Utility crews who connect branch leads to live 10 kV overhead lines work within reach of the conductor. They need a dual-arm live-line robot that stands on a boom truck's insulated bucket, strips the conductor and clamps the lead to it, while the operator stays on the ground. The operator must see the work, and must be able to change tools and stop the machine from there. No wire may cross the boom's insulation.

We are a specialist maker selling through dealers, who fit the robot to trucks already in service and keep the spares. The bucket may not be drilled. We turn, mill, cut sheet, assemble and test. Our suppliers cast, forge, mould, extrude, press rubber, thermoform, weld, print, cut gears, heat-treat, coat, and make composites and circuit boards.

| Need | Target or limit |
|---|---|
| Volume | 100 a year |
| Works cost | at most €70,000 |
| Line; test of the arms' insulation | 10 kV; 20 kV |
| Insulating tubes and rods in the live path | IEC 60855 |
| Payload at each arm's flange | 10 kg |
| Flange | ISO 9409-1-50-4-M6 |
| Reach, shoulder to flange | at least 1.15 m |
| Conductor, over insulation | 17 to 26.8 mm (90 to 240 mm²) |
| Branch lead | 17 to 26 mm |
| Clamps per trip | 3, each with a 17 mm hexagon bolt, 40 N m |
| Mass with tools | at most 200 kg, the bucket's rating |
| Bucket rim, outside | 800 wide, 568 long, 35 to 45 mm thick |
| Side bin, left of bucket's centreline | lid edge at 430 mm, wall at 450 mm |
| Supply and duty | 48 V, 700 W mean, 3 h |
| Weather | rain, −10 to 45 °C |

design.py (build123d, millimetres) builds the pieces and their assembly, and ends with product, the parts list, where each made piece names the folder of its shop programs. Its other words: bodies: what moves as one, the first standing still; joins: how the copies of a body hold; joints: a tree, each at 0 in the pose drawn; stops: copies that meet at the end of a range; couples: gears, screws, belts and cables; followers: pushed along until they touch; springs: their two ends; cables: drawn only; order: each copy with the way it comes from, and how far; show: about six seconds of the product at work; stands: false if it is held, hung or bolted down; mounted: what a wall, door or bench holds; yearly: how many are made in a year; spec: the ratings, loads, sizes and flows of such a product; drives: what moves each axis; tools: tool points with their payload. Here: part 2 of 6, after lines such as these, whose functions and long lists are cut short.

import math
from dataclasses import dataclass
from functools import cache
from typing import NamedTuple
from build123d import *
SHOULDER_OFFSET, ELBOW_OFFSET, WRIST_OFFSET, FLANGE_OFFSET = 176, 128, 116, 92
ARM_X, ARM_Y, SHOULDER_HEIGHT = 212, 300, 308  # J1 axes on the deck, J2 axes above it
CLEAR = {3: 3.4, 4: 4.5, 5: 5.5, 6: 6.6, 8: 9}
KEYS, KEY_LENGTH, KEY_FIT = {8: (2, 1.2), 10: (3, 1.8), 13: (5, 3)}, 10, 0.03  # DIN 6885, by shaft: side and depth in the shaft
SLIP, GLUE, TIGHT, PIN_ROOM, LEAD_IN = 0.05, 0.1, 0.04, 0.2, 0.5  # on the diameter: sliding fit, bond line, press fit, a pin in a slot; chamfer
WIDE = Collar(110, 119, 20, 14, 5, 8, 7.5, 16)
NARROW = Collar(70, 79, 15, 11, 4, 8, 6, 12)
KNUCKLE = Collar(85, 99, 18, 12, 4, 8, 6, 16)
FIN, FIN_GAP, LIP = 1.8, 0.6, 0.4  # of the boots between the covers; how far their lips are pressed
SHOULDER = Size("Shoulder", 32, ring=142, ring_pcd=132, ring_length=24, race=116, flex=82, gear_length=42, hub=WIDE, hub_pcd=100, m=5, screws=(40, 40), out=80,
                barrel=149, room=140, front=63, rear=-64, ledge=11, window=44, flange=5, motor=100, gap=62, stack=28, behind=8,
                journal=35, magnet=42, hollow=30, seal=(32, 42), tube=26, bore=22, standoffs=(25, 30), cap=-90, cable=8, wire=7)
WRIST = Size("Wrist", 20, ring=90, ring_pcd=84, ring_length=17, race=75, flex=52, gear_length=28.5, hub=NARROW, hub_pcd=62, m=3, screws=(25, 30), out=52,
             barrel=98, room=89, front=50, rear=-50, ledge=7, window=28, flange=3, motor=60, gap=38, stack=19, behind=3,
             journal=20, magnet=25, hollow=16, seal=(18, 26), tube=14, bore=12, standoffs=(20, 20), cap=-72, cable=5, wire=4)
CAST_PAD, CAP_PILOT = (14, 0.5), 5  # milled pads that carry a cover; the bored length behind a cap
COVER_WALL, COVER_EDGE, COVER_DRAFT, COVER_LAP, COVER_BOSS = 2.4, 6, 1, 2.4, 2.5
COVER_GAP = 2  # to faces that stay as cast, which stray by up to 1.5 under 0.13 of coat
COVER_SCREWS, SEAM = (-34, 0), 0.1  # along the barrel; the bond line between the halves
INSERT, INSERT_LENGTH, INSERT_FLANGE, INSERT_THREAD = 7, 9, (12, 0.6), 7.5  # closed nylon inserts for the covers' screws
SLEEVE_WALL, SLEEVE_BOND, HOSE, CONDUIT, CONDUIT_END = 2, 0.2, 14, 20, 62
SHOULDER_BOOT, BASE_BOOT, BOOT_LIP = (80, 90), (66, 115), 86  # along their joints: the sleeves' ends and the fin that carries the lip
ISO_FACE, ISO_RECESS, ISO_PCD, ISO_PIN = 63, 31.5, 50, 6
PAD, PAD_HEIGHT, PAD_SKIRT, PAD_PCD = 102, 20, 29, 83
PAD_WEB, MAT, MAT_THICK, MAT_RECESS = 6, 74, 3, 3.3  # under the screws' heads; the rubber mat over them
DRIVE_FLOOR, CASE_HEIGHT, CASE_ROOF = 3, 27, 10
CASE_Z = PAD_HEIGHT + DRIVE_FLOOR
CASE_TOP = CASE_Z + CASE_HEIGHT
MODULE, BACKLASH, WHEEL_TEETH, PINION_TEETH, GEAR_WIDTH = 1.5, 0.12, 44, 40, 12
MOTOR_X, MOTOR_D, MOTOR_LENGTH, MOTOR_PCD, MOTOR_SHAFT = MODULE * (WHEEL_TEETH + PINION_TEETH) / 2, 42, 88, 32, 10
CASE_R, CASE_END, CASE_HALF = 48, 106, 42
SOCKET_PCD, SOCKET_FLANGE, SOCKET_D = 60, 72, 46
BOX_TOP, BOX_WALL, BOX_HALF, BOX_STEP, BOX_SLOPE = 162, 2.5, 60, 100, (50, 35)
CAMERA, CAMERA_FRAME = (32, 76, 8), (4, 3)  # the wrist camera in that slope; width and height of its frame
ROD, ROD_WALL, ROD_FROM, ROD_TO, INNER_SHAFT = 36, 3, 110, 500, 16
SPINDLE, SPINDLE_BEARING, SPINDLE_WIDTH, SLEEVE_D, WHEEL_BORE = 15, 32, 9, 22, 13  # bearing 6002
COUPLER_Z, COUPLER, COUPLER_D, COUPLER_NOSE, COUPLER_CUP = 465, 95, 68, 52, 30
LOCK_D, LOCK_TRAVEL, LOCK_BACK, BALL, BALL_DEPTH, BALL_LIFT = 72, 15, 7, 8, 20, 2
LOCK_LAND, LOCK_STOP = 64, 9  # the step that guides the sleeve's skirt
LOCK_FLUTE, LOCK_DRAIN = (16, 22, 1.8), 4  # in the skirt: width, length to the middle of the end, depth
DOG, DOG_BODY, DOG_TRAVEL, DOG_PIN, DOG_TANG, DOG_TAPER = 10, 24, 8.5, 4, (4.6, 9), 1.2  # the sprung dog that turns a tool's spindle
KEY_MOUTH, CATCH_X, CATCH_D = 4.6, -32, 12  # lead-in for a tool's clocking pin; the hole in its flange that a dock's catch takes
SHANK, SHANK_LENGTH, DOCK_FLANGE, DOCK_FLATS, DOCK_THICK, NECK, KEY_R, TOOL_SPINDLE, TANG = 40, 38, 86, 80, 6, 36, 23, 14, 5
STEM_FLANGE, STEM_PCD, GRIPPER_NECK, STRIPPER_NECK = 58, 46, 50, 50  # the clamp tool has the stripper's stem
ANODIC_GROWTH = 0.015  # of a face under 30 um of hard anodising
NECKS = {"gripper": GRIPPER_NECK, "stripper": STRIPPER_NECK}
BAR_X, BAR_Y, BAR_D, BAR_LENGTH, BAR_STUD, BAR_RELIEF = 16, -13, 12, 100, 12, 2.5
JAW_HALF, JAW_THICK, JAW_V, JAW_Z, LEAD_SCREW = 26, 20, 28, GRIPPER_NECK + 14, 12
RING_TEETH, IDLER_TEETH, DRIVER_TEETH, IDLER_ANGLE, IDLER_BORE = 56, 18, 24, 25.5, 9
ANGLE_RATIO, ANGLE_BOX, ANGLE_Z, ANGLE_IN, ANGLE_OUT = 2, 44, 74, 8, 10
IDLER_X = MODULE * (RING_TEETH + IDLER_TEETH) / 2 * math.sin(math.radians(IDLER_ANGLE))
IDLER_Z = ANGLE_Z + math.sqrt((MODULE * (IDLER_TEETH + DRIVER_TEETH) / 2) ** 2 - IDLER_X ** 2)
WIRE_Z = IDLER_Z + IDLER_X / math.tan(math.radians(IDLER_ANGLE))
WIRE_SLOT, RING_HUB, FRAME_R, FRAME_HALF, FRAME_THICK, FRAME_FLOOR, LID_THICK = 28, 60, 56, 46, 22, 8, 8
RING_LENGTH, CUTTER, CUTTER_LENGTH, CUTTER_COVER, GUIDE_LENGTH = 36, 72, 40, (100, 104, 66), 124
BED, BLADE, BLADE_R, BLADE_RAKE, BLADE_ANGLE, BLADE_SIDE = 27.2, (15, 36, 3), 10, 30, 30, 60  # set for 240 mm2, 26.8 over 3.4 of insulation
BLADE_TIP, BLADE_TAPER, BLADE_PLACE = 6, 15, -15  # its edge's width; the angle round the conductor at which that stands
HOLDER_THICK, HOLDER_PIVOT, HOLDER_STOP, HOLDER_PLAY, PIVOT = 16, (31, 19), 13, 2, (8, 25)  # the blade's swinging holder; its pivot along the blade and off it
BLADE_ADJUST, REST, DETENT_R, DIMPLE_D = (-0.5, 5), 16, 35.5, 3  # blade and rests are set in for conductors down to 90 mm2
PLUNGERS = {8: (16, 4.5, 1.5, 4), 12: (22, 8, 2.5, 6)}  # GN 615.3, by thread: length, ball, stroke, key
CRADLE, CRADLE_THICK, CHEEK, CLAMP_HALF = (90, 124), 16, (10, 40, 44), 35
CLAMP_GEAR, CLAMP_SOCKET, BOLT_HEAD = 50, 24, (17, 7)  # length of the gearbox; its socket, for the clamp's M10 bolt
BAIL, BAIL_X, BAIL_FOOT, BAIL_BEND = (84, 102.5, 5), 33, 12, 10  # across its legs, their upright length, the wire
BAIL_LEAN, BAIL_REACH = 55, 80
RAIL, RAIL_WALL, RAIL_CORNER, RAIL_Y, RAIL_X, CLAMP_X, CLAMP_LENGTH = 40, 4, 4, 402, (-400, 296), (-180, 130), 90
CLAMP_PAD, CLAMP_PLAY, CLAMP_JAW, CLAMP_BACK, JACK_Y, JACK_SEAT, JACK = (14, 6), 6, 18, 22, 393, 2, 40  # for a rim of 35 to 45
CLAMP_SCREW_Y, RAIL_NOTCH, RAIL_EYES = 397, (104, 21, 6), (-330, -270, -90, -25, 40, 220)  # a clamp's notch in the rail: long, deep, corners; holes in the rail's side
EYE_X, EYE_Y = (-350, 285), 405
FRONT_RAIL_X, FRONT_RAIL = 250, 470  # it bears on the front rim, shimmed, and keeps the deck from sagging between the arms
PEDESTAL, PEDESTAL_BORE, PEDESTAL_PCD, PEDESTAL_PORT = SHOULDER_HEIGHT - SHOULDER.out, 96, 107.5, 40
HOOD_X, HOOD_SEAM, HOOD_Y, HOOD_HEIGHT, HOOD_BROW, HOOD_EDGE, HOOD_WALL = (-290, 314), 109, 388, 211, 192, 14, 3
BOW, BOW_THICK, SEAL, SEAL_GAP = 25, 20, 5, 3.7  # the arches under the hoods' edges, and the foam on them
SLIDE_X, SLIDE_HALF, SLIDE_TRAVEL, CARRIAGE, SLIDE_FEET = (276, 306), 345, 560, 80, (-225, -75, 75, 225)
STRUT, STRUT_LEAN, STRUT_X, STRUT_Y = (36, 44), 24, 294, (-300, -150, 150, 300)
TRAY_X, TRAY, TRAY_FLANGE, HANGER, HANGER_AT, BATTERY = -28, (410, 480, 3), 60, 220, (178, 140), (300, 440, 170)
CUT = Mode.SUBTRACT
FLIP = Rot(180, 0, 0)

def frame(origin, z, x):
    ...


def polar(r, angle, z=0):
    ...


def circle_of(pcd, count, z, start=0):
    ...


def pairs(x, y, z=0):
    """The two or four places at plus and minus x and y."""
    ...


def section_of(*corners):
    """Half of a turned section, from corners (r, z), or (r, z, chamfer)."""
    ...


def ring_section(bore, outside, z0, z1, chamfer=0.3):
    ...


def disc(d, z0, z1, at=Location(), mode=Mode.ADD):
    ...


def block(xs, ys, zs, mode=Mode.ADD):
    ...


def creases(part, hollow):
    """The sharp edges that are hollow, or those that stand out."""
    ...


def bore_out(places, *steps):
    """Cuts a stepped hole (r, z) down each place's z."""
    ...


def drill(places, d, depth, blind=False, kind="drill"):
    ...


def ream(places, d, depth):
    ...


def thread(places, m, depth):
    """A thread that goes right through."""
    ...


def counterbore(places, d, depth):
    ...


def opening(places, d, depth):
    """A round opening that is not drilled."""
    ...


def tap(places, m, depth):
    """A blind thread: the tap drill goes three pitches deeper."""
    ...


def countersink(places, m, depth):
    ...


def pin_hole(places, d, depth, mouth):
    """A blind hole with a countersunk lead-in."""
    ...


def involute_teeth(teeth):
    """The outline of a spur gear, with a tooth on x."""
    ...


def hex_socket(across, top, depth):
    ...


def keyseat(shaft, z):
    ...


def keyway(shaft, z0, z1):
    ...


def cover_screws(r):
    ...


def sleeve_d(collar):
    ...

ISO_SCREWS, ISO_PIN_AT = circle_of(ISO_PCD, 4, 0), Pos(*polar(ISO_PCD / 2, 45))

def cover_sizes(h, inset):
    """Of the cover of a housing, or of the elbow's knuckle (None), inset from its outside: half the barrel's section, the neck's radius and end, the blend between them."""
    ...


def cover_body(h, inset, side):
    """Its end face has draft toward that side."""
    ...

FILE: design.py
def cover_section(h, inset):
    """The same body's outline in the plane in which the halves meet."""
    barrel, neck, neck_end, radius = cover_sizes(h, inset)
    r, end = barrel[1]
    with BuildSketch(Plane.XZ) as s:
        Polygon(*barrel[:-1], *[(-x, z) for x, z in barrel[-2:0:-1]], align=None)
        Rectangle(neck_end + 10, 2 * neck, align=(Align.MIN, Align.CENTER))
        fillet([v for v in s.vertices() if abs(v.Y - end) < 0.01], COVER_EDGE - inset)
        fillet([v for v in s.vertices() if abs(v.X - r) < 0.01 and abs(abs(v.Y) - neck) < 0.01], radius)
    return s.sketch


def cover_seat(h):
    """The radius at which the heads of a cover's screws bear."""
    return (h.size.barrel if h else KNUCKLE.outside) / 2 + CAST_PAD[1] + COVER_BOSS


def cover_seats(h, side):
    return [at for at in cover_screws(cover_seat(h)) if at.position.Y * side > 0]


def cover_pin(h):
    """The section of a screw's hole and counterbore."""
    height, foot = cover_sizes(h, 0)[0][1][0] + 1 - cover_seat(h), INSERT_FLANGE[1] - COVER_BOSS
    return (4.5 + 0.04 * height, height), (4.5, 0), (CLEAR[4] / 2, 0), (CLEAR[4] / 2, foot), (0, foot)


def make_cover(h, side):
    """One half: side 1 has the tongue, side -1 the rebate that laps over it."""
    r, foot = cover_sizes(h, 0)[0][1][0], INSERT_FLANGE[1] - COVER_BOSS
    seats = cover_seats(h, side)
    lap = cover_section(h, COVER_WALL / 2 + 0.1 * side)
    with BuildPart() as p:
        add(cover_body(h, 0, side))
        if side > 0:
            split(bisect_by=Plane.XZ.offset(COVER_LAP), keep=Keep.BOTTOM)
            extrude(Face.make_rect(400, 400, Plane.XZ).cut(lap.face()).moved(Pos(0, SEAM, 0)), COVER_LAP + 1, dir=(0, -1, 0), mode=CUT)
        else:
            split(bisect_by=Plane.XZ)
            extrude(lap, COVER_LAP + 0.3, dir=(0, -1, 0), mode=CUT)
        add(cover_body(h, COVER_WALL, side), mode=CUT)
        height = r - 1 - cover_seat(h)
        with Locations(*seats):
            add(Solid.revolve(section_of((0, foot), (6.3, foot), (6.6 + 0.03 * height, height), (0, height)), 360, Axis.Z))
        bore_out(seats, *cover_pin(h))
        if not h:  # only the knuckle's bosses stand tall
            corners = [e for e in creases(p.part, True) if abs((e @ 0.5).Y) > cover_seat(h) - 1]
            fillet([e for e in corners if e.geom_type != GeomType.CIRCLE], COVER_WALL / 2)
            fillet([e for e in corners if e.geom_type == GeomType.CIRCLE], COVER_WALL / 4)
    return p.part


def make_cover_insert():
    flange, thick = INSERT_FLANGE
    with BuildPart() as p:
        revolve(section_of((0, -INSERT_LENGTH), (INSERT / 2, -INSERT_LENGTH, LEAD_IN), (INSERT / 2, 0), (flange / 2, 0), (flange / 2, thick), (0, thick)), Axis.Z)
        opening([Pos(0, 0, thick)], 4, INSERT_THREAD)
    return p.part


def make_boot(s, hub=None, end=None):
    """Half of the EPDM boot on a wrist's or an elbow's output. Its inner fin runs in the mouth ring, packed with insulating grease, and the lip
    of its outer fin on the end of the cover. hub, end: radius and end of what it has beyond that fin."""
    bore, r, rim = (s.hub.outside + GLUE) / 2, s.hub.outside / 2 + FIN, s.barrel / 2 + COVER_GAP
    (foot, inner, _, outer), tip, edge = s.fins, rim - FIN - FIN_GAP, rim + COVER_WALL
    lip = [(rim + 0.4, outer), (rim + 1.2, outer - FIN_GAP - LIP), (rim + 1.5, outer - FIN_GAP - LIP), (edge - 0.5, outer)]
    top = [(hub, outer + FIN), (hub, end), (bore, end)] if hub else [(bore, outer + FIN)]
    with BuildPart() as p:
        revolve(section_of((bore, foot + 0.2), (r, foot + 0.2), (r, inner), (tip, inner), (tip, inner + FIN), (r, inner + FIN), (r, outer), *lip, (edge, outer), (edge, outer + FIN, LEAD_IN), *top), Axis.Z, 180)
    return p.part


def make_wrist_boot():
    """It reaches into the next cover's neck, over the collar's screws."""
    return make_boot(WRIST, NARROW.outside / 2 + FIN, WRIST.out + NARROW.spigot - 0.5)


def make_flange_boot():
    """It reaches up to the wrist pad's skirt."""
    return make_boot(WRIST, PAD / 2 - 5, FLANGE_OFFSET - PAD_SKIRT)


def make_mouth_ring(s):
    """Half of the EPDM channel on a housing's rim, bonded into its cover's mouth."""
    tip, rim, (first, _, second, _) = s.hub.outside / 2 + FIN + FIN_GAP, s.barrel / 2 + COVER_GAP, s.fins
    r, floor = rim - GLUE / 2, rim - FIN
    with BuildPart() as p:
        revolve(section_of((tip, first), (r, first), (r, second + FIN), (tip, second + FIN), (tip, second), (floor, second), (floor, first + FIN), (tip, first + FIN)), Axis.Z, 180)
    return p.part


def make_lip_boot(seat, ends):
    """Half of the EPDM boot on a pedestal or on the base cover's neck; its lip runs inside the deep mouth of a shoulder cover."""
    bore, r, rim, z = (seat + GLUE) / 2, seat / 2 + FIN, SHOULDER.barrel / 2 + COVER_GAP, BOOT_LIP
    lip = [(rim - 3, z), (rim + LIP, z + 4.5), (rim + LIP, z + 5), (rim - 0.5, z + 5), (rim - 3.2, z + FIN)]
    with BuildPart() as p:
        revolve(section_of((bore, ends[0]), (r, ends[0]), (r, z), *lip, (r, z + FIN), (r, ends[1]), (bore, ends[1])), Axis.Z, 180)
    return p.part


def make_base_boot():
    """It sheathes the pedestal down through the hood."""
    return make_lip_boot(WIDE.outside, BASE_BOOT)


def make_shoulder_boot():
    return make_lip_boot(WIDE.outside + 2 * (COVER_GAP + COVER_WALL), SHOULDER_BOOT)


def sleeve_length(collar, tube):
    return tube - 2 * collar.depth - 0.4


def make_sleeve(collar, tube):
    """Bonded to one land only, so that it can grow and shrink; the silicone in the covers' necks gives with it."""
    with BuildPart() as p:
        disc(sleeve_d(collar), 0, sleeve_length(collar, tube))
        opening([Pos(0, 0, sleeve_length(collar, tube))], sleeve_d(collar) - 2 * SLEEVE_WALL, tube)
    return p.part


def conduit_x(collar):
    return sleeve_d(collar) / 2 + HOSE / 2 + 2


def make_conduit(collar, tube):
    """The extruded channel that carries the hose along a sleeve."""
    with BuildPart() as p:
        with BuildSketch(Plane.XY.offset(CONDUIT_END)):
            with Locations((conduit_x(collar), 0)):
                Circle(CONDUIT / 2 - 1)
                Rectangle(CONDUIT, CONDUIT - 2, align=(Align.MAX, Align.CENTER))
                Circle(HOSE / 2 + 0.4, mode=CUT)
            Circle(sleeve_d(collar) / 2, mode=CUT)
        extrude(amount=sleeve_length(collar, tube) - 2 * CONDUIT_END)
    return p.part


# ================================================================ tool drive, rod and coupler
PAD_SCREWS, SOCKET_SCREWS = circle_of(PAD_PCD, 4, 0, 45), circle_of(SOCKET_PCD, 4, 0, 45)
MOTOR_SCREWS = [Pos(MOTOR_X, 0, 0) * at for at in circle_of(MOTOR_PCD, 4, 0, 45)]
GEAR_Z = CASE_TOP - CASE_ROOF - GEAR_WIDTH - 4.5
BOX_SCREWS = [frame((x, side * CASE_HALF, CASE_TOP - 5), (0, side, 0), (1, 0, 0)) for side in (1, -1) for x in (44, 76)]
BOX_FOOT, BOX_BACK = PAD_HEIGHT + 0.5, CASE_END + 1.4 + BOX_WALL
BOX_END, BOX_GLAND = BOX_BACK + 7, Pos(95, -30, 0)
CAMERA_AT = frame((BOX_END - BOX_SLOPE[0] / 2, 0, BOX_TOP - BOX_SLOPE[1] / 2), (BOX_SLOPE[1], 0, BOX_SLOPE[0]), (BOX_SLOPE[0], 0, -BOX_SLOPE[1]))
ROD_SOCKET_TOP = BOX_TOP - 4
TOOL_Z = COUPLER_Z + COUPLER
TOP_BEARING = TOOL_Z - SHANK_LENGTH - 2 - SPINDLE_WIDTH - 3


def lifted(places, z):
    return [Pos(0, 0, z) * at for at in places]


def make_wrist_pad():
    r, skirt, pilot = PAD / 2, NARROW.outside / 2 + 2, (ISO_RECESS - SLIP) / 2
    recess, floor = MAT / 2 + 1, PAD_HEIGHT - MAT_RECESS
    with BuildPart() as p:
        revolve(section_of((0, -5), (pilot, -5, LEAD_IN), (pilot, 0), (skirt, 0), (skirt, -PAD_SKIRT), (r, -PAD_SKIRT, 1), (r, PAD_HEIGHT, 1), (recess, PAD_HEIGHT), (recess, floor), (0, floor)), Axis.Z)
        drill(lifted(ISO_SCREWS, floor), CLEAR[6], floor)
        counterbore(lifted(ISO_SCREWS, floor), 13, floor - PAD_WEB)
        drill([ISO_PIN_AT * FLIP], ISO_PIN + GLUE, 9, blind=True)
        tap(lifted(PAD_SCREWS, PAD_HEIGHT), 5, 13)
    return p.part


def make_pad_mat():
    """Bedded in insulating silicone, it shuts the counterbores: 3 mm of EPDM (60 kV) lie between the flange's screws and the tool drive.
    It stays under the pad's rim, so that the drive is screwed down hard and its floor bears nothing."""
    with BuildPart() as p:
        disc(MAT, 0, MAT_THICK)
    return p.part


def case_outline(grow=0, longer=0):
    with BuildSketch() as s:
        with Locations(((CASE_END + longer) / 2, 0)):
            RectangleRounded(CASE_END + longer + 2 * grow, 2 * (CASE_HALF + grow), 8 + grow)
        Circle(CASE_R + grow)
        fillet([v for v in s.vertices() if abs(math.hypot(v.X, v.Y) - CASE_R - grow) < 0.01 and abs(v.Y) > 1], 12)
    return s.sketch


def make_drive_floor():
    with BuildPart() as p:
        extrude(case_outline(), DRIVE_FLOOR)
        drill(lifted(PAD_SCREWS, DRIVE_FLOOR), CLEAR[5], DRIVE_FLOOR)
        drill([Pos(0, 0, DRIVE_FLOOR) * BOX_GLAND], 17, DRIVE_FLOOR)
    return p.part


def make_gear_case():
    with BuildPart() as p:
        extrude(case_outline(), CASE_HEIGHT)
        with BuildSketch():
            Circle(MODULE * WHEEL_TEETH / 2 + 3)
            with Locations((MOTOR_X, 0)):
                Circle(MODULE * PINION_TEETH / 2 + 3)
        extrude(amount=CASE_HEIGHT - CASE_ROOF, mode=CUT)
        top = Pos(0, 0, CASE_HEIGHT)
        opening([top], SPINDLE_BEARING - 4, CASE_ROOF)
        opening([top * Pos(MOTOR_X, 0, 0)], 25, CASE_ROOF)
        drill([top * at for at in PAD_SCREWS], CLEAR[5], CASE_HEIGHT)
        thread([top * at for at in SOCKET_SCREWS], 5, CASE_ROOF)
        countersink([Pos(0, 0, CASE_HEIGHT - CASE_ROOF) * at * FLIP for at in MOTOR_SCREWS], 4, CASE_ROOF)
        thread([top * BOX_GLAND], 16, CASE_HEIGHT)
        tap(lifted(BOX_SCREWS, -CASE_Z), 4, 9)
    return p.part


def make_spur_gear(teeth, bore):
    with BuildPart() as p:
        extrude(involute_teeth(teeth), GEAR_WIDTH)
        bore_out([Pos(0, 0, GEAR_WIDTH)], (bore / 2 + LEAD_IN, 0), (bore / 2, -LEAD_IN), (bore / 2, -GEAR_WIDTH), (0, -GEAR_WIDTH))
        if bore in KEYS:
            keyway(bore, 0, GEAR_WIDTH)
    return p.part


def make_idler_bush():
    """Pressed in on a mandrel; the bore closes by the press fit, and is sized last, with a ball, to 6.05."""
    with BuildPart() as p:
        revolve(ring_section(6 + SLIP, IDLER_BORE + TIGHT, 0, GEAR_WIDTH), Axis.Z)
    return p.part


def make_rod_socket():
    r, seat, top, stop = SOCKET_D / 2, SPINDLE_BEARING / 2, ROD_SOCKET_TOP - CASE_TOP, ROD_FROM - CASE_TOP
    with BuildPart() as p:
        revolve(section_of((seat, 0, LEAD_IN), (SOCKET_FLANGE / 2, 0, LEAD_IN), (SOCKET_FLANGE / 2, 6, LEAD_IN), (r, 6), (r, top, 1), ((ROD + 2 * GLUE) / 2, top, LEAD_IN), ((ROD + 2 * GLUE) / 2, stop),
                           (seat - 2, stop), (seat - 2, SPINDLE_WIDTH + 0.1), (seat, SPINDLE_WIDTH + 0.1)), Axis.Z)
        drill(lifted(SOCKET_SCREWS, 6), CLEAR[5], 6)
    return p.part


SPINDLE_SOCKET = (CASE_TOP + SPINDLE_WIDTH + 10, CASE_TOP + SPINDLE_WIDTH + 40)
DOG_ROOT = TOOL_Z - SHANK_LENGTH - 1
DOG_FOOT, DOG_PIN_AT = DOG_ROOT - DOG_BODY, frame((0, 0, DOG_ROOT - DOG_BODY + 5), (1, 0, 0), (0, 0, 1))
DOG_SPRING = dict(wire=0.8, outer=9, active_coils=8, free_length=32, fitted_length=22)  # 8 N in the slot, 15 N pushed back
DOG_FLOOR = DOG_FOOT - DOG_SPRING["fitted_length"]
DRIVE_END_SOCKET = (DOG_FLOOR - 34, DOG_FLOOR - 4)


def make_drive_spindle():
    r, seat, wheel, (floor, top) = SLEEVE_D / 2, (SPINDLE + 0.01) / 2, (WHEEL_BORE - KEY_FIT) / 2, SPINDLE_SOCKET
    bore, shoulder = (INNER_SHAFT + 2 * GLUE) / 2, CASE_TOP + SPINDLE_WIDTH
    with BuildPart() as p:
        revolve(section_of((0, GEAR_Z), (wheel, GEAR_Z, LEAD_IN), (wheel, GEAR_Z + GEAR_WIDTH), (seat, GEAR_Z + GEAR_WIDTH, 0.3), (seat, shoulder), (seat + 2, shoulder), (seat + 2, shoulder + 2), (r, shoulder + 2),
                           (r, top, LEAD_IN), (bore, top, LEAD_IN), (bore, floor), (0, floor)), Axis.Z)
        keyseat(WHEEL_BORE, GEAR_Z + GEAR_WIDTH / 2)
    return p.part


def make_drive_end():
    """The dog slides in it, and takes the torque by its cross pin in two slots."""
    r, seat, (mouth, floor) = SLEEVE_D / 2, (SPINDLE + 0.01) / 2, DRIVE_END_SOCKET
    bore, nose = (INNER_SHAFT + 2 * GLUE) / 2, TOP_BEARING + SPINDLE_WIDTH + 1
    with BuildPart() as p:
        revolve(section_of((0, floor), (bore, floor), (bore, mouth, LEAD_IN), (r, mouth, LEAD_IN), (r, TOP_BEARING - 2), (seat + 2, TOP_BEARING - 2), (seat + 2, TOP_BEARING), (seat, TOP_BEARING),
                           (seat, nose, 0.3), (seat - 1, nose), (seat - 1, DOG_ROOT), (DOG / 2, DOG_ROOT, LEAD_IN), (DOG / 2, DOG_FLOOR), (0, DOG_FLOOR)), Axis.Z)
        with BuildSketch(Plane(DOG_PIN_AT * Pos(-DOG_TRAVEL / 2, 0, 0))):
            SlotOverall(DOG_TRAVEL + DOG_PIN, DOG_PIN + PIN_ROOM)
        extrude(amount=r, both=True, mode=CUT)
    return p.part


def make_drive_dog():
    """A tool's spindle pushes it back, so that the coupler seats at any angle. The rod then turns slowly until the tang, whose tip enters
    within 14 degrees either way, springs into the slot."""
    r, (thick, length) = (DOG - SLIP) / 2, DOG_TANG
    tip, rise = DOG_ROOT + length, DOG_TAPER / math.tan(math.radians(30))
    with BuildPart() as p:
        revolve(section_of((0, DOG_FOOT), (r, DOG_FOOT, 0.3), (r, tip, LEAD_IN), (0, tip)), Axis.Z)
        with BuildSketch(Plane.YZ):
            for side in (1, -1):
                Polygon(*[(side * y, z) for y, z in ((thick / 2, DOG_ROOT), (DOG, DOG_ROOT), (DOG, tip), (thick / 2 - DOG_TAPER, tip), (thick / 2, tip - rise))][::side], align=None)
        extrude(amount=DOG, both=True, mode=CUT)
        ream([DOG_PIN_AT * Pos(0, 0, r)], DOG_PIN, DOG)
    return p.part


def make_bar(d, length, wall=None):
    with BuildPart() as p:
        disc(d, 0, length)
        if wall:
            opening([Pos(0, 0, length)], d - 2 * wall, length)
    return p.part


BALLS = [Rot(0, 0, 60 + 120 * k) * frame((COUPLER_NOSE / 2 - BALL / 2, 0, COUPLER - BALL_DEPTH), (1, 0, 0), (0, 0, 1)) for k in range(3)]
LOCK_Z, LOCK_TOP, LOCK_SEAT = LOCK_STOP + LOCK_TRAVEL, COUPLER - LOCK_BACK, COUPLER_CUP + 38
CLIP_GROOVE = (49, 2.15)  # DIN 471, 52 x 2


def make_coupler():
    r, nose, bore, seat, rod = COUPLER_D / 2, COUPLER_NOSE / 2, SHANK / 2, SPINDLE_BEARING / 2, (ROD + 2 * GLUE) / 2
    floor, stop, groove, lip = TOP_BEARING - COUPLER_Z, ROD_TO - COUPLER_Z, CLIP_GROOVE[0] / 2, LOCK_TOP + CLIP_GROOVE[1]
    with BuildPart() as p:
        revolve(section_of((rod, 0, LEAD_IN), (r, 0, 5), (r, LOCK_STOP, 0.3), (LOCK_LAND / 2, LOCK_STOP), (LOCK_LAND / 2, COUPLER_CUP, LEAD_IN), (nose, COUPLER_CUP), (nose, LOCK_TOP), (groove, LOCK_TOP), (groove, lip), (nose, lip),
                           (nose, COUPLER, LEAD_IN), (bore, COUPLER, LEAD_IN), (bore, floor + SPINDLE_WIDTH + 1), (seat, floor + SPINDLE_WIDTH + 1, LEAD_IN), (seat, floor), (seat - 2, floor), (seat - 2, stop), (rod, stop)), Axis.Z)
        mouths = [at * Pos(0, 0, BALL / 2) for at in BALLS]
        drill(mouths, BALL - 0.5, nose - bore + 1)
        drill(mouths, BALL + 0.1, nose - bore - 0.7, blind=True)  # the drill's point leaves a lip that keeps the ball out of the empty bore
        pin_hole([Pos(KEY_R, 0, COUPLER)], 3.1, 4.4, KEY_MOUTH)  # it finds a pin that is 1.1 off; a dock leaves 0.45
    return p.part


def make_lock_sleeve():
    """Keeps the balls in the tool's groove until a dock's ramps push it back against its spring. It runs on two lands, 54 mm from end to end, and cannot cock.
    The ramps meet it 14 mm before the coupler is home and have it 6.6 back, which frees the balls, at 7.4; the shank needs them free at 5."""
    r, bore, skirt, relief = LOCK_D / 2, (COUPLER_NOSE + 0.1) / 2, (LOCK_LAND + 0.1) / 2, COUPLER - BALL_DEPTH + 3
    width, length, depth = LOCK_FLUTE
    grooves = [corner for z in (LOCK_TOP - 30, LOCK_TOP - 16) for corner in ((r, z), (r - 1, z), (r - 1, z + 2), (r, z + 2))]
    with BuildPart() as p:
        revolve(section_of((skirt, LOCK_Z, LEAD_IN), (r, LOCK_Z, 1), *grooves, (r, LOCK_TOP, 1), (bore + 2.3, LOCK_TOP), (bore + 2.3, relief + 2.3), (bore, relief), (bore, LOCK_SEAT, LEAD_IN), (skirt, LOCK_SEAT)), Axis.Z)
        with BuildSketch(*[Plane((0, side * (r - depth), LOCK_Z), x_dir=(0, 0, 1), z_dir=(0, side, 0)) for side in (1, -1)]):
            SlotCenterToCenter(2 * length, width)
        extrude(amount=depth + 1, mode=CUT)
        drill([frame(polar(r, angle, LOCK_Z + length), polar(1, angle), (0, 0, 1)) for angle in (30, 210)], LOCK_DRAIN, r - skirt + 1)
    return p.part


LOCK_SPRING = dict(wire=3.2, outer=62, active_coils=3, free_length=72, fitted_length=LOCK_SEAT - COUPLER_CUP)  # 51 N locked, 72 N on the ramps


def make_spring(sizes):
    return make_bar(sizes["outer"], sizes["fitted_length"], sizes["wire"])


def make_circlip():
    with BuildPart() as p:
        revolve(ring_section(CLIP_GROOVE[0], CLIP_GROOVE[0] + 2 * 5.2, 0, 2, 0.1), Axis.Z)
        block((0, COUPLER_NOSE), (-3, 3), (0, 2), CUT)
    return p.part


def make_gearmotor():
    with BuildPart() as p:
        revolve(section_of((MOTOR_SHAFT / 2 + 0.05, -2), (12.45, -2), (12.45, 0), (MOTOR_D / 2, 0, LEAD_IN), (MOTOR_D / 2, 40), (MOTOR_D / 2 - 1, 40), (MOTOR_D / 2 - 1, MOTOR_LENGTH, 2), (0, MOTOR_LENGTH), (0, 20), (MOTOR_SHAFT / 2 + 0.05, 20)), Axis.Z)
        drill([Pos(-MOTOR_X, 0, 0) * at * FLIP for at in MOTOR_SCREWS], 4, 9)
    return p.part


def make_gearmotor_shaft():
    r = (MOTOR_SHAFT - KEY_FIT) / 2
    with BuildPart() as p:
        revolve(section_of((0, GEAR_Z - CASE_TOP), (r, GEAR_Z - CASE_TOP, LEAD_IN), (r, 19.95), (0, 19.95)), Axis.Z)
        keyseat(MOTOR_SHAFT, GEAR_Z - CASE_TOP + GEAR_WIDTH / 2)
    return p.part


def make_wrist_camera():
    """Its frame is bedded in silicone on the wrist housing's slope. The tool lies 45 degrees off its axis, well inside its field."""
    (width, length, depth), (rim, height) = CAMERA, CAMERA_FRAME
    with BuildPart() as p:
        block((-width / 2, width / 2), (-length / 2, length / 2), (-depth, 0))
        with BuildSketch():
            RectangleRounded(width + 2 * rim, length + 2 * rim, rim)
        extrude(amount=height)
        with BuildSketch(Plane.XY.offset(height)):
            RectangleRounded(width - rim, length - rim, 2)
        extrude(amount=-1.5, mode=CUT)
        for y, d in ((-22, 8), (0, 14), (22, 8)):
            disc(d, 0, height, Pos(0, y, 0))
    return p.part


def drafted(depth, *outline):
    """A convex outline (x, z) drawn out along -y, with draft."""
    solid = Solid.make_box(400, depth, 400, Plane((-200, -depth, -200)))
    for (x0, z0), (x1, z1) in zip(outline, outline[1:] + outline[:1]):
        inward = Vector(z0 - z1, 0, x1 - x0).normalized() + Vector(0, math.tan(math.radians(COVER_DRAFT)), 0)
        solid = solid.split(Plane((x0, 0, z0), z_dir=inward))
    return solid


@cache
def box_body(inset, side):
    """Half of the black housing: a column round the rod and a lobe over the motor, wider at the top. It has draft away from the seam.
    Where walls meet, the inside radius is half a wall and the outside one a wall more."""
    if side > 0:
        return box_body(inset, -1).mirror(Plane.XZ)
    grow, top, step = 0.4 + BOX_WALL - inset, BOX_TOP - inset, BOX_STEP - inset
    end, half, foot, corner = BOX_END - inset, BOX_HALF - inset, BOX_FOOT - 2 * inset, 9 - 0.6 * inset
    side_view = [(24 + inset, step - 14 + 2 * inset), (end, step - 14 + 2 * inset), (end, top - BOX_SLOPE[1] + 0.5 * inset), (end - BOX_SLOPE[0] + 0.7 * inset, top), (24 + inset, top)]
    with BuildPart() as p:
        extrude(Pos(0, 0, foot) * case_outline(grow, 1.2), step + 1 - foot)
        add(drafted(BOX_HALF, (-60, 0), (BOX_BACK - inset, 0), (BOX_BACK - inset, step), (-60, step)), mode=Mode.INTERSECT)
        add(Solid.make_cylinder(CASE_R + grow - 7, 90, Plane.XY.offset(BOX_STEP - 10)) & drafted(BOX_HALF, (-60, 0), (60, 0), (60, top), (-60, top)))
        lobe = drafted(half, *side_view)
        for z, up in ((side_view[0][1], -1), (top, 1)):
            lobe = lobe.split(Plane((0, corner - half, z - up), z_dir=(0, 1, -up)))
        add(lobe)
        fillet(ShapeList(creases(p.part, True)).sort_by(Axis.Z)[-1], BOX_WALL + inset)  # between column and lobe
        for hollow, radius in ((False, 1.5 * BOX_WALL - inset), (True, BOX_WALL / 2 + inset)):
            fillet([e for e in creases(p.part, hollow) if (e @ 0.5).Y < -0.01 and (e @ 0.5).Z > foot + 1], radius)
    return p.part


def camera_window(grow=0):
    """Its long edges lean by 3 degrees, where the mould shuts off."""
    width, length = CAMERA[0] / 2 + GLUE + grow, CAMERA[1] / 2 + GLUE + grow
    middle = width + length * math.tan(math.radians(3))
    with BuildSketch(Plane(CAMERA_AT)) as s:
        Polygon((width, length), (-width, length), (-middle, 0), (-width, -length), (width, -length), (middle, 0), align=None)
    return s.sketch


def make_wrist_housing(side):
    screws = [at for at in BOX_SCREWS if at.position.Y * side > 0]
    with BuildPart() as p:
        add(box_body(0, side))
        add(box_body(BOX_WALL, side), mode=CUT)
        extrude(camera_window(), CAMERA[2], both=True, mode=CUT)
        opening([Pos(0, 0, BOX_TOP)], ROD + 1, BOX_WALL + 1)
        for at in screws:
            disc(9, 0, 1, at)
        opening([at * Pos(0, 0, 4) for at in screws], CLEAR[4], 4)
    return p.part


# ================================================================ tools
KEY_AT, STEM_SCREWS = Pos(KEY_R, 0, 0), circle_of(STEM_PCD, 4, 0, 45)
GUIDE_BARS, STRIPPER_KEY = [Pos(x, BAR_Y, 0) for x in (-BAR_X, BAR_X)], STRIPPER_NECK + 10


def make_tool_stem(kind):
    """The shank that the coupler locks, the flange whose flats run between a dock's ramps, the neck and the head.
    The shank's nose passes the locked balls; they have to give way only on the last 9 mm. The shank leaves room for its own hard coat and the coupler's."""
    r, bore, groove, neck = (SHANK - SLIP) / 2 - 2 * ANODIC_GROWTH, TOOL_SPINDLE / 2, -BALL_DEPTH, NECKS[kind]
    floor, nose, head = r - BALL_LIFT, r - BALL_LIFT - 0.3, neck - (20 if kind == "gripper" else 8)
    with BuildPart() as p:
        revolve(section_of((bore, -SHANK_LENGTH), (nose, -SHANK_LENGTH, 1), (nose, groove - 7.3), (r, groove - 5), (r, groove - 3.6), (floor, groove - 3.6), (floor, groove + 3.6), (r, groove + 3.6), (r, 0),
                           (DOCK_FLANGE / 2, 0, LEAD_IN), (DOCK_FLANGE / 2, DOCK_THICK, LEAD_IN), (NECK / 2, DOCK_THICK), (NECK / 2, head), (STEM_FLANGE / 2, head), (STEM_FLANGE / 2, neck, LEAD_IN), (bore, neck, LEAD_IN)), Axis.Z)
        for side in (1, -1):
            block((-DOCK_FLANGE / 2, DOCK_FLANGE / 2), (side * DOCK_FLATS / 2, side * DOCK_FLANGE), (0, DOCK_THICK), CUT)
        ream([KEY_AT * FLIP], 3, DOCK_THICK)
        drill([Pos(CATCH_X, 0, 0) * FLIP], CATCH_D, DOCK_THICK)
        if kind == "gripper":
            tap(lifted(GUIDE_BARS, neck), 8, BAR_STUD + 1)
        else:
            thread(lifted(STEM_SCREWS, neck), 4, 8)
    return p.part


def make_tool_spindle(kind):
    """Slotted for the drive dog's tang: the gripper's lead screw, or the input of the stripper's or a clamp tool's gearbox."""
    r, seat = (TOOL_SPINDLE - SLIP) / 2, NECKS[kind]
    end = seat + BAR_LENGTH
    head = {"gripper": [(10, seat + 4, LEAD_IN), (4.5, seat + 4), (4.5, seat + 9), (LEAD_SCREW / 2, seat + 9), (LEAD_SCREW / 2, end - 0.2, 1.2), (3.97, end - 0.2), (3.97, end + 12, LEAD_IN), (0, end + 12)],
            "stripper": [(10, seat + 3, LEAD_IN), ((ANGLE_IN - KEY_FIT) / 2, seat + 3), ((ANGLE_IN - KEY_FIT) / 2, seat + 16, LEAD_IN), (0, seat + 16)]}[kind]
    with BuildPart() as p:
        revolve(section_of((0, -SHANK_LENGTH), (r, -SHANK_LENGTH, LEAD_IN), (r, seat), (10, seat, 0.3), *head), Axis.Z)
        block((-r, r), (-TANG / 2, TANG / 2), (-SHANK_LENGTH, DOG_TANG[1] - SHANK_LENGTH), CUT)
        if kind == "stripper":
            keyseat(ANGLE_IN, STRIPPER_KEY)
    return p.part


def make_guide_bar():
    r = (BAR_D - SLIP) / 2
    with BuildPart() as p:
        revolve(section_of((0, -BAR_STUD), (4, -BAR_STUD, 1), (4, -BAR_RELIEF), (3.1, -BAR_RELIEF), (3.1, 0), (r, 0), (r, BAR_LENGTH, LEAD_IN), (0, BAR_LENGTH)), Axis.Z)
        tap([Pos(0, 0, BAR_LENGTH)], 6, 12)
        drill([frame((BAR_D / 2, 0, 8), (1, 0, 0), (0, 0, 1))], 3, BAR_D)  # for a tommy bar
    return p.part


def make_jaw(fixed):
    """The V lies beside the screw and takes leads of 17 to 26 mm."""
    with BuildPart() as p:
        with BuildSketch(Plane.YZ) as s:
            Polygon((-22, 0), (11, 0), (JAW_V - 3, 9), (JAW_V + 11, 0), (JAW_V + 14, 0), (JAW_V + 14, JAW_THICK - 5), (JAW_V + 9, JAW_THICK), (-22, JAW_THICK), align=None)
            fillet([v for v in s.vertices() if abs(v.Y - 9) < 0.01], 6)
        extrude(amount=JAW_HALF, both=True)
        if fixed:
            ream([Pos(0, 0, JAW_THICK)], 8, JAW_THICK)
            drill(lifted(GUIDE_BARS, JAW_THICK), CLEAR[6], JAW_THICK)
        else:
            thread([Pos(0, 0, JAW_THICK)], LEAD_SCREW, JAW_THICK)
            ream(lifted(GUIDE_BARS, JAW_THICK), BAR_D, JAW_THICK)
    return p.part


# The stripper's head: x across, y up the rod, z along the conductor, from the conductor's axis
HEAD = frame((0, ANGLE_BOX / 2, WIRE_Z), (0, 1, 0), (-1, 0, 0))

IDLERS, DRIVER = [Pos(x, IDLER_Z - WIRE_Z, 0) for x in (-IDLER_X, IDLER_X)], Pos(0, ANGLE_Z - WIRE_Z, 0)
FRAME_FOOT = STRIPPER_NECK + 1 - WIRE_Z
LID_SCREWS = [Pos(x, y, 0) for x, y in ((-36, 36), (36, 36), (-38, FRAME_FOOT + 9), (38, FRAME_FOOT + 9))]
GUIDE_SCREWS, ANGLE_SCREWS = pairs(50.5, 0), [DRIVER * at for at in pairs(11, 0)]
CUTTER_SCREWS = [Pos(x, -9, 0) for x in (-20.5, 20.5)]
HOLDER_Z = CUTTER_LENGTH + 0.1
EDGE = Pos(*polar(BLADE_R, BLADE_PLACE, HOLDER_Z)) * Rot(0, 0, BLADE_PLACE + BLADE_RAKE)  # x runs back along the blade, y toward its holder
BLADE_AT, BLADE_SCREWS = EDGE * frame((0, 0, HOLDER_THICK / 2), (0, 1, 0), (0, 0, -1)), [Pos(0, y, 0) * FLIP for y in (-18, -26)]
PIVOT_AT = EDGE * Pos(*HOLDER_PIVOT, 0)
STOP_AT, HOLDER_SWING = PIVOT_AT * Pos(-HOLDER_STOP, 0, 0), 2 * math.degrees(math.asin(HOLDER_PLAY / 2 / HOLDER_STOP))
BLADE_SPRING = dict(wire=2, outer=11, active_coils=4, free_length=19.6, fitted_length=18.5)  # 53 N at full depth, 130 N with the edge on the insulation
WING, LUG_X, TAIL, SPRING_ARM = (45, 16, 47), 20, 10, 15  # the head's corner that carries the holder, its lug for the spring, the holder's tail
BLADE_SPRING_AT = frame((LUG_X - 3.5, PIVOT_AT.position.Y + SPRING_ARM, HOLDER_Z + HOLDER_THICK / 2), (1, 0, 0), (0, 1, 0))
CUTTER_PLUNGERS = [frame((side * CUTTER / 2, 6.5, CUTTER_LENGTH / 2), (side, 0, 0), (0, 0, 1)) for side in (1, -1)]
PLUNGER_DEPTH = (CUTTER - BED) / 2 - 0.1 - PLUNGERS[12][0]  # the bodies stay behind the slot's walls; the balls hold the conductor down in its bed with 60 N
CUTTER_FOOT = 37
CUTTER_RESTS = [(frame((x * CUTTER / 2, y * CUTTER_FOOT, z), (x, y, 0), (0, 0, 1)), (CUTTER_FOOT if y else CUTTER / 2) - BED / 2) for x, y in ((1, 0), (-1, 0), (0, -1)) for z in (7, CUTTER_LENGTH - 7)]
DETENT = Pos(-DETENT_R, 0, 0)
CUTTER_COVER_SCREWS = [frame((side * CUTTER / 2, -24, CUTTER_LENGTH / 2), (side, 0, 0), (0, 0, 1)) for side in (1, -1)]


def wire_way(z0, z1, width=WIRE_SLOT, bore=None):
    disc(bore or width, z0, z1, mode=CUT)
    block((-width / 2, width / 2), (0, 100), (z0, z1), CUT)


def frame_outline():
    with BuildSketch() as s:
        with Locations((0, FRAME_FOOT / 2)):
            RectangleRounded(2 * FRAME_HALF, -FRAME_FOOT, 6)
        Circle(FRAME_R)
        fillet([v for v in s.vertices() if abs(abs(v.X) - FRAME_HALF) < 0.01 and abs(math.hypot(v.X, v.Y) - FRAME_R) < 0.01], 12)
    return s.sketch


def make_stripper_frame():
    with BuildPart() as p:
        extrude(frame_outline(), FRAME_THICK)
        with BuildSketch(Plane.XY.offset(FRAME_FLOOR)):
            Circle(MODULE * RING_TEETH / 2 + 3)
            for places, teeth in ((IDLERS, IDLER_TEETH), ([DRIVER], DRIVER_TEETH)):
                with Locations(*places):
                    Circle(MODULE * teeth / 2 + 3)
            with Locations((0, IDLER_Z - WIRE_Z)):
                Rectangle(2 * IDLER_X, 24)
        extrude(amount=FRAME_THICK, mode=CUT)
        wire_way(0, FRAME_THICK, bore=RING_HUB)
        ream(lifted(IDLERS, FRAME_FLOOR), 6, FRAME_FLOOR)
        drill(lifted([DRIVER], FRAME_FLOOR), 11, FRAME_FLOOR)
        thread(lifted([DETENT], FRAME_FLOOR), 8, FRAME_FLOOR)
        countersink(lifted(ANGLE_SCREWS, FRAME_FLOOR), 4, FRAME_FLOOR)
        thread(lifted(LID_SCREWS, FRAME_THICK), 4, FRAME_THICK)
        drill(lifted(GUIDE_SCREWS, FRAME_THICK), CLEAR[4], FRAME_THICK)
    return p.part


def make_stripper_lid():
    with BuildPart() as p:
        extrude(frame_outline(), LID_THICK)
        wire_way(0, LID_THICK, bore=RING_HUB)
        drill(lifted(IDLERS, LID_THICK), 6.1, LID_THICK)
        drill(lifted(LID_SCREWS + GUIDE_SCREWS, LID_THICK), CLEAR[4], LID_THICK)
    return p.part


RING_GEAR, RING_TOOTH = (FRAME_FLOOR + 0.2, FRAME_THICK - 0.2), 90 + 180 / RING_TEETH  # a gap lies on the slot's middle, so that the slot takes six whole teeth


def make_slotted_wheel():
    """Two idlers bridge its slot, so that one of them always drives. A ball in its dimple keeps it open while the tool is docked or fetched."""
    with BuildPart() as p:
        extrude(Pos(0, 0, RING_GEAR[0]) * Rot(0, 0, RING_TOOTH) * involute_teeth(RING_TEETH), RING_GEAR[1] - RING_GEAR[0])
        disc(RING_HUB - 0.1, 0, RING_LENGTH)
        wire_way(0, RING_LENGTH)
        tap(lifted(CUTTER_SCREWS, RING_LENGTH), 5, 12)
        drill([DETENT * Pos(0, 0, RING_GEAR[0]) * FLIP], DIMPLE_D, 1, blind=True)
    return p.part


def make_detent():
    """The body of a spring plunger, from its nose."""
    length, ball, stroke, key = PLUNGERS[8]
    with BuildPart() as p:
        revolve(section_of((0, -length), (4, -length, 0.6), (4, 0, 0.6), (ball / 2 + 0.02, 0), (ball / 2 + 0.02, -ball - 1), (0, -ball - 1)), Axis.Z)
        hex_socket(key, 3 - length, 3)
    return p.part


def make_cutter_head():
    """The cut draws the conductor into its bed; the arm feeds the head along it, 5 mm a turn."""
    (x, root, y), pivot, sunk = WING, PIVOT_AT.position, PIVOT[1] - HOLDER_THICK - 0.2
    wing = [(CUTTER / 2, root), (x, root + x - CUTTER / 2), (x, y)]
    with BuildPart() as p:
        with BuildSketch() as s:
            with Locations((0, -CUTTER_FOOT)):
                RectangleRounded(CUTTER, 58, 8, align=(Align.CENTER, Align.MIN))
            Polygon((0, 0), (CUTTER / 2, 0), *wing, (0, y), align=None)
            fillet([s.vertices().sort_by_distance((*corner, 0))[0] for corner in wing], 8)
        extrude(amount=CUTTER_LENGTH)
        block((0, LUG_X), (pivot.Y + SPRING_ARM - 8, y), (CUTTER_LENGTH, CUTTER_LENGTH + HOLDER_THICK))
        wire_way(0, CUTTER_LENGTH + HOLDER_THICK, BED)
        counterbore([BLADE_SPRING_AT * Pos(0, 0, 3.5)], BLADE_SPRING["outer"] + 0.5, 3.5)
        counterbore([Pos(pivot.X, pivot.Y, CUTTER_LENGTH)], PIVOT[0], sunk)
        tap([Pos(pivot.X, pivot.Y, CUTTER_LENGTH - sunk)], 6, 13)
        drill([STOP_AT * Pos(0, 0, CUTTER_LENGTH - HOLDER_Z)], 6 + GLUE, 10, blind=True)
        drill(lifted(CUTTER_SCREWS, CUTTER_LENGTH), CLEAR[5], CUTTER_LENGTH)
        thread(CUTTER_PLUNGERS, 12, (CUTTER - BED) / 2)
        for at, wall in CUTTER_RESTS:
            thread([at], 8, wall + 1)
        tap(CUTTER_COVER_SCREWS, 4, 9)
    return p.part


def make_blade_holder():
    """The conductor swings it aside on its way into the bed. Its spring then presses the edge in with 10 N a mm, and as the head turns the cut
    itself draws it on to the stop pin: the first turn takes 24 mm2, which is 950 N at most of the 1,200 that the drive gives."""
    pivot, flat = PIVOT_AT.position, lambda at: tuple(at.position)[:2]
    seat = [flat(EDGE * Pos(x, y, 0)) for x, y in ((12, HOLDER_PIVOT[1] + 8), (11, BLADE[2]), (BLADE[1] - 4, BLADE[2]), (HOLDER_PIVOT[0] + 8, HOLDER_PIVOT[1] - 4), (HOLDER_PIVOT[0] + 8, HOLDER_PIVOT[1] + 4))]
    left, right, end, neck = pivot.X - TAIL / 2, pivot.X + TAIL / 2, pivot.Y + SPRING_ARM + 7.5, seat[0][1] + 2.5
    with BuildPart() as p:
        with BuildSketch(Plane.XY.offset(HOLDER_Z)) as s:
            Polygon(*seat, (right, end), (left, end), (left, neck), align=None)
            fillet([v for v in s.vertices() if abs(v.X - left) + abs(v.Y - neck) < 0.01], 5)
        extrude(amount=HOLDER_THICK)
        ream([PIVOT_AT * Pos(0, 0, HOLDER_THICK)], PIVOT[0], HOLDER_THICK)
        drill([PIVOT_AT * Rot(0, 0, -HOLDER_SWING / 2) * Pos(-HOLDER_STOP * math.cos(math.radians(HOLDER_SWING / 2)), 0, HOLDER_THICK)], 6 + HOLDER_PLAY, HOLDER_THICK)
        floor = BLADE_SPRING_AT.position.X + BLADE_SPRING["fitted_length"]
        counterbore([BLADE_SPRING_AT * Pos(0, 0, left - BLADE_SPRING_AT.position.X) * FLIP], BLADE_SPRING["outer"] + 0.5, floor - left)
        tap([BLADE_AT * at for at in lifted(BLADE_SCREWS, BLADE[2])], 4, 8.5)
    return p.part


def make_blade():
    """The front edge lifts the ribbon and the side edges slit it from the insulation ahead, in either direction of feed. Its slot sets the depth of cut."""
    width, length, thick = BLADE
    first, second = [at.position.Y - slide for at, slide in zip(BLADE_SCREWS, BLADE_ADJUST)]
    with BuildPart() as p:
        with BuildSketch(Plane.YZ):
            Polygon((0, 0), (-thick / math.tan(math.radians(BLADE_ANGLE)), thick), (-length, thick), (-length, 0), align=None)
        extrude(amount=width / 2, both=True)
        for side in (1, -1):
            x, y, _ = polar(math.sin(math.radians(BLADE_SIDE)), BLADE_TAPER)
            split(bisect_by=Plane((side * BLADE_TIP / 2, 0, 0), z_dir=(side * x, y, math.cos(math.radians(BLADE_SIDE)))), keep=Keep.BOTTOM)
        with BuildSketch():
            with Locations((0, (first + second) / 2)):
                SlotCenterToCenter(first - second, CLEAR[4], rotation=90)
        extrude(amount=thick, mode=CUT)
    return p.part


def make_cutter_cover():
    width, height, length = CUTTER_COVER
    with BuildPart() as p:
        for wall, mode in ((0, Mode.ADD), (BOX_WALL, CUT)):
            with BuildSketch():
                RectangleRounded(width - 2 * wall, height - 2 * wall, 12 - wall)
            extrude(amount=length - wall, mode=mode)
        chamfer(p.edges().group_by(Axis.Z)[-1], 1)
        wire_way(0, length, WIRE_SLOT + 2)
        block((CUTTER / 2, width), (-22, 12), (CUTTER_LENGTH, length - 8), CUT)  # the peeled insulation leaves here
        for at in CUTTER_COVER_SCREWS:
            disc(14, 0, (width - CUTTER) / 2 - 1, at)
        drill([at * Pos(0, 0, 3) for at in CUTTER_COVER_SCREWS], CLEAR[4], 3)
        counterbore([at * Pos(0, 0, 15) for at in CUTTER_COVER_SCREWS], 9, 12)
    return p.part


def make_wire_guide():
    """The black box whose flared slot leads the conductor into the wheel."""
    foot = STRIPPER_NECK + ANGLE_BOX + 5 - WIRE_Z
    shape = lambda k: [(-FRAME_R + k, foot + k), (FRAME_R - k, foot + k), (FRAME_R - k, 42 - 0.4 * k), (42 - 0.4 * k, FRAME_R - k), (27 + k / 2, FRAME_R - k), (15 + k, 30 - k / 4), (15 + k, -8 - 0.4 * k), (8 + 0.4 * k, -15 - k)]
    with BuildPart() as p:
        for k, z0, z1, mode in ((0, -GUIDE_LENGTH, 0, Mode.ADD), (2.5, 2.5 - GUIDE_LENGTH, 1, CUT)):
            half = shape(k)
            with BuildSketch(Plane.XY.offset(z0)):
                Polygon(*half, *[(-x, y) for x, y in half[:1:-1]], align=None)
            extrude(amount=z1 - z0, mode=mode)
        for at in GUIDE_SCREWS:
            disc(10, -18, 0, at)
        drill(GUIDE_SCREWS, 3.2, 16)
    return p.part


def make_angle_gearbox():
    h = ANGLE_BOX / 2
    with BuildPart() as p:
        with BuildSketch():
            RectangleRounded(ANGLE_BOX, ANGLE_BOX, 3)
        extrude(amount=ANGLE_BOX)
        bore_out([FLIP], (10.5, 0), (10.5, -3.2), (7.05, -3.2), (7.05, -18), (0, -18))
        drill([frame((0, h, ANGLE_Z - STRIPPER_NECK), (0, 1, 0), (1, 0, 0))], 10.1, 36)
        disc(37, 7, 12, frame((0, 0, ANGLE_Z - STRIPPER_NECK), (0, -1, 0), (1, 0, 0)), CUT)
        drill(lifted(STEM_SCREWS, ANGLE_BOX), CLEAR[4], ANGLE_BOX)
        drill([Pos(0, 0, -STRIPPER_NECK) * HEAD * at for at in ANGLE_SCREWS], 4, 9)
    return p.part


def make_gearbox_input():
    with BuildPart() as p:
        revolve(ring_section(ANGLE_IN, 14, 3.2, 17.9), Axis.Z)
        keyway(ANGLE_IN, 0, 18)
    return p.part


def make_gearbox_output():
    r = (ANGLE_OUT - KEY_FIT) / 2
    with BuildPart() as p:
        revolve(section_of((0, -35.9), (r, -35.9), (r, -33.8), (18, -33.8), (18, -29.2, 1.5), (r, -29.2), (r, FRAME_THICK - 1, LEAD_IN), (0, FRAME_THICK - 1)), Axis.Z)
        keyseat(ANGLE_OUT, (FRAME_FLOOR + FRAME_THICK) / 2)
    return p.part


CRADLE_PLUNGERS = [frame((side * (CLAMP_HALF + 16.5), 0, CRADLE_THICK + 32), (side, 0, 0), (0, 0, 1)) for side in (1, -1)]
CRADLE_SCREWS = circle_of(STEM_PCD, 4, 0)


def make_clamp_gearbox():
    """The cradle holds the clamp against the bolt's torque, so that the rod bears only the input's."""
    r, bore = STEM_FLANGE / 2, CLAMP_SOCKET / 2 + 0.05
    with BuildPart() as p:
        revolve(section_of((10.5, 0), (r, 0, LEAD_IN), (r, CLAMP_GEAR, LEAD_IN), (bore, CLAMP_GEAR), (bore, 36), (15, 36), (15, 30), (0, 30), (0, 18), (7.05, 18), (7.05, 3.2), (10.5, 3.2)), Axis.Z)
        drill(lifted(STEM_SCREWS, CLAMP_GEAR), CLEAR[4], CLAMP_GEAR)
        counterbore(lifted(STEM_SCREWS, CLAMP_GEAR), 8, 7)
        drill(lifted(CRADLE_SCREWS, CLAMP_GEAR), 4, 12)
    return p.part


def make_clamp_socket():
    r, top = CLAMP_SOCKET / 2, CLAMP_GEAR + CRADLE_THICK - 0.5
    with BuildPart() as p:
        revolve(section_of((0, 30.05), (14.9, 30.05), (14.9, 35.95), (r, 35.95), (r, top, LEAD_IN), (0, top)), Axis.Z)
        hex_socket(BOLT_HEAD[0] + 0.2, top, BOLT_HEAD[1] + 1)
    return p.part


def make_clamp_cradle():
    thick, width, height = CHEEK
    with BuildPart() as p:
        with BuildSketch():
            RectangleRounded(CRADLE[0] + 2, CRADLE[1], 10)
        extrude(amount=CRADLE_THICK)
        for side in (1, -1):
            block((side * (CLAMP_HALF + 1), side * (CLAMP_HALF + 1 + thick)), (-width / 2, width / 2), (CRADLE_THICK, CRADLE_THICK + height))
        opening([Pos(0, 0, CRADLE_THICK)], CLAMP_SOCKET + 2, CRADLE_THICK)
        countersink(lifted(CRADLE_SCREWS, CRADLE_THICK), 4, CRADLE_THICK)
        thread([at * Pos(0, 0, thick - 15.5) for at in CRADLE_PLUNGERS], 8, thick)
        for side, room in ((-1, GLUE), (1, 1.5)):  # one foot locates the bail, the other is potted
            drill([Pos(BAIL_X, side * BAIL[0] / 2, CRADLE_THICK)], BAIL[2] + room, BAIL_FOOT, blind=True)
    return p.part


def make_bail():
    """The guide wire beside the clamp's mouth. The conductor lands anywhere on its leaning legs and slides down them into the mouth."""
    width, height, d = BAIL
    out, rise, _ = polar(BAIL_REACH, 90 - BAIL_LEAN)
    leg = [(0, -BAIL_FOOT), (0, height), (out, height + rise)]
    with BuildPart() as p:
        with BuildLine():
            FilletPolyline(*[(x, -width / 2, z) for x, z in leg], *[(x, width / 2, z) for x, z in leg[::-1]], radius=BAIL_BEND)
        with BuildSketch(Plane.XY.offset(-BAIL_FOOT)):
            with Locations((0, -width / 2)):
                Circle(d / 2)
        sweep()
    return p.part


def make_line_clamp():
    """Parallel groove clamp with its drive bolt and insulating hood."""
    with BuildPart() as p:
        for z in (0, 54):
            block((-CLAMP_HALF + 8, CLAMP_HALF - 8), (-66, 66), (z + 8, z + 30))
        block((-CLAMP_HALF, CLAMP_HALF), (-24, 24), (0, 40))
        block((-CLAMP_HALF, CLAMP_HALF), (-38, 38), (72, 148))
        chamfer(p.edges().group_by(Axis.Z)[-1], 4)
        for y in (-40, -14, 14, 40):
            disc(12, 30, 62, Pos(0, y, 0))
        with Locations(Pos(0, 0, 118) * Rot(90, 0, 0)):
            Cylinder(13, 80, mode=CUT)
        with BuildSketch(Plane.XZ):
            Polygon((0, 107), (CLAMP_HALF, 107), (CLAMP_HALF, 135), (CLAMP_HALF - 6, 129), (0, 129), align=None)
        extrude(amount=40, both=True, mode=CUT)
        with BuildSketch():
            RegularPolygon(BOLT_HEAD[0] / 2, 6, major_radius=False)
        extrude(amount=-BOLT_HEAD[1])
        drill([frame((side * CLAMP_HALF, 0, 32), (side, 0, 0), (0, 0, 1)) for side in (1, -1)], PLUNGERS[8][1], 1.6)
    return p.part


# ================================================================ base; z from the deck's top, except for bucket and bin
ARMS = {"right": Pos(ARM_X, -ARM_Y, 0), "left": Pos(ARM_X, ARM_Y, 0)}
PEDESTAL_SCREWS, PEDESTAL_PINS = circle_of(PEDESTAL_PCD, 8, 0, 22.5), circle_of(PEDESTAL_PCD, 2, 0, 90)
RAILS = {"right": Pos(0, -RAIL_Y, 0), "left": Pos(0, RAIL_Y, 0), "front": Pos(FRONT_RAIL_X, 0, 0) * Rot(0, 0, 90)}
RAIL_HOLES = {name: [Pos(x, 0, 0) for x in ((-215, -100, 100, 215) if name == "front" else (-370, 250))] for name in RAILS}
RAIL_SCREWS = [rail * at for name, rail in RAILS.items() for at in RAIL_HOLES[name]]
CLAMPS = [Pos(x, side * RAIL_Y, 0) * Rot(0, 0, 90 - 90 * side) for side in (-1, 1) for x in CLAMP_X]
CLAMP_SCREWS = [Pos(x, CLAMP_SCREW_Y - RAIL_Y, 0) for x in (-25, 25)]
JACKS, EYES = [Pos(at.position.X, JACK_Y - RAIL_Y, 0) for at in CLAMP_SCREWS], [Pos(x, side * EYE_Y, 0) for x in EYE_X for side in (-1, 1)]
STRUTS = [Pos(STRUT_X + 5, y, 0) for y in STRUT_Y]
HANGERS = [Pos(TRAY_X, 0, 0) * at for at in pairs(*HANGER_AT)]
HOOD_BLOCK, HOOD_INSIDE = (40, 20, 30), HOOD_Y - HOOD_WALL
HOOD_BLOCKS = {part: [Pos(x, side * HOOD_INSIDE, 0) * Rot(0, 0, 90 - 90 * side) for side in (-1, 1) for x in xs] for part, xs in (("front", (275,)), ("rear", (-240, 30)))}
HOOD_BLOCK_SCREW, HOOD_SCREW_Z = Pos(0, -11, 0), 22
PANEL, PANEL_FOOT, PANEL_HALF = 2, 24, HOOD_INSIDE - 35
BOWS = {name: frame((x, 0, 0), (1, 0, 0), (0, 1, 0)) for name, x in (("seam", HOOD_SEAM - BOW_THICK / 2), ("rear", HOOD_X[0] + PANEL))}
BOW_FEET = [frame((side * (HOOD_INSIDE - SEAL_GAP - BOW / 2), 0, BOW_THICK / 2), (0, -1, 0), (1, 0, 0)) for side in (-1, 1)]
SLIDE_SCREWS = [Pos(sum(SLIDE_X) / 2, y, 0) for y in SLIDE_FEET]
DOME_SCREWS = [Pos(302, y, 0) for y in (-24, 24)]
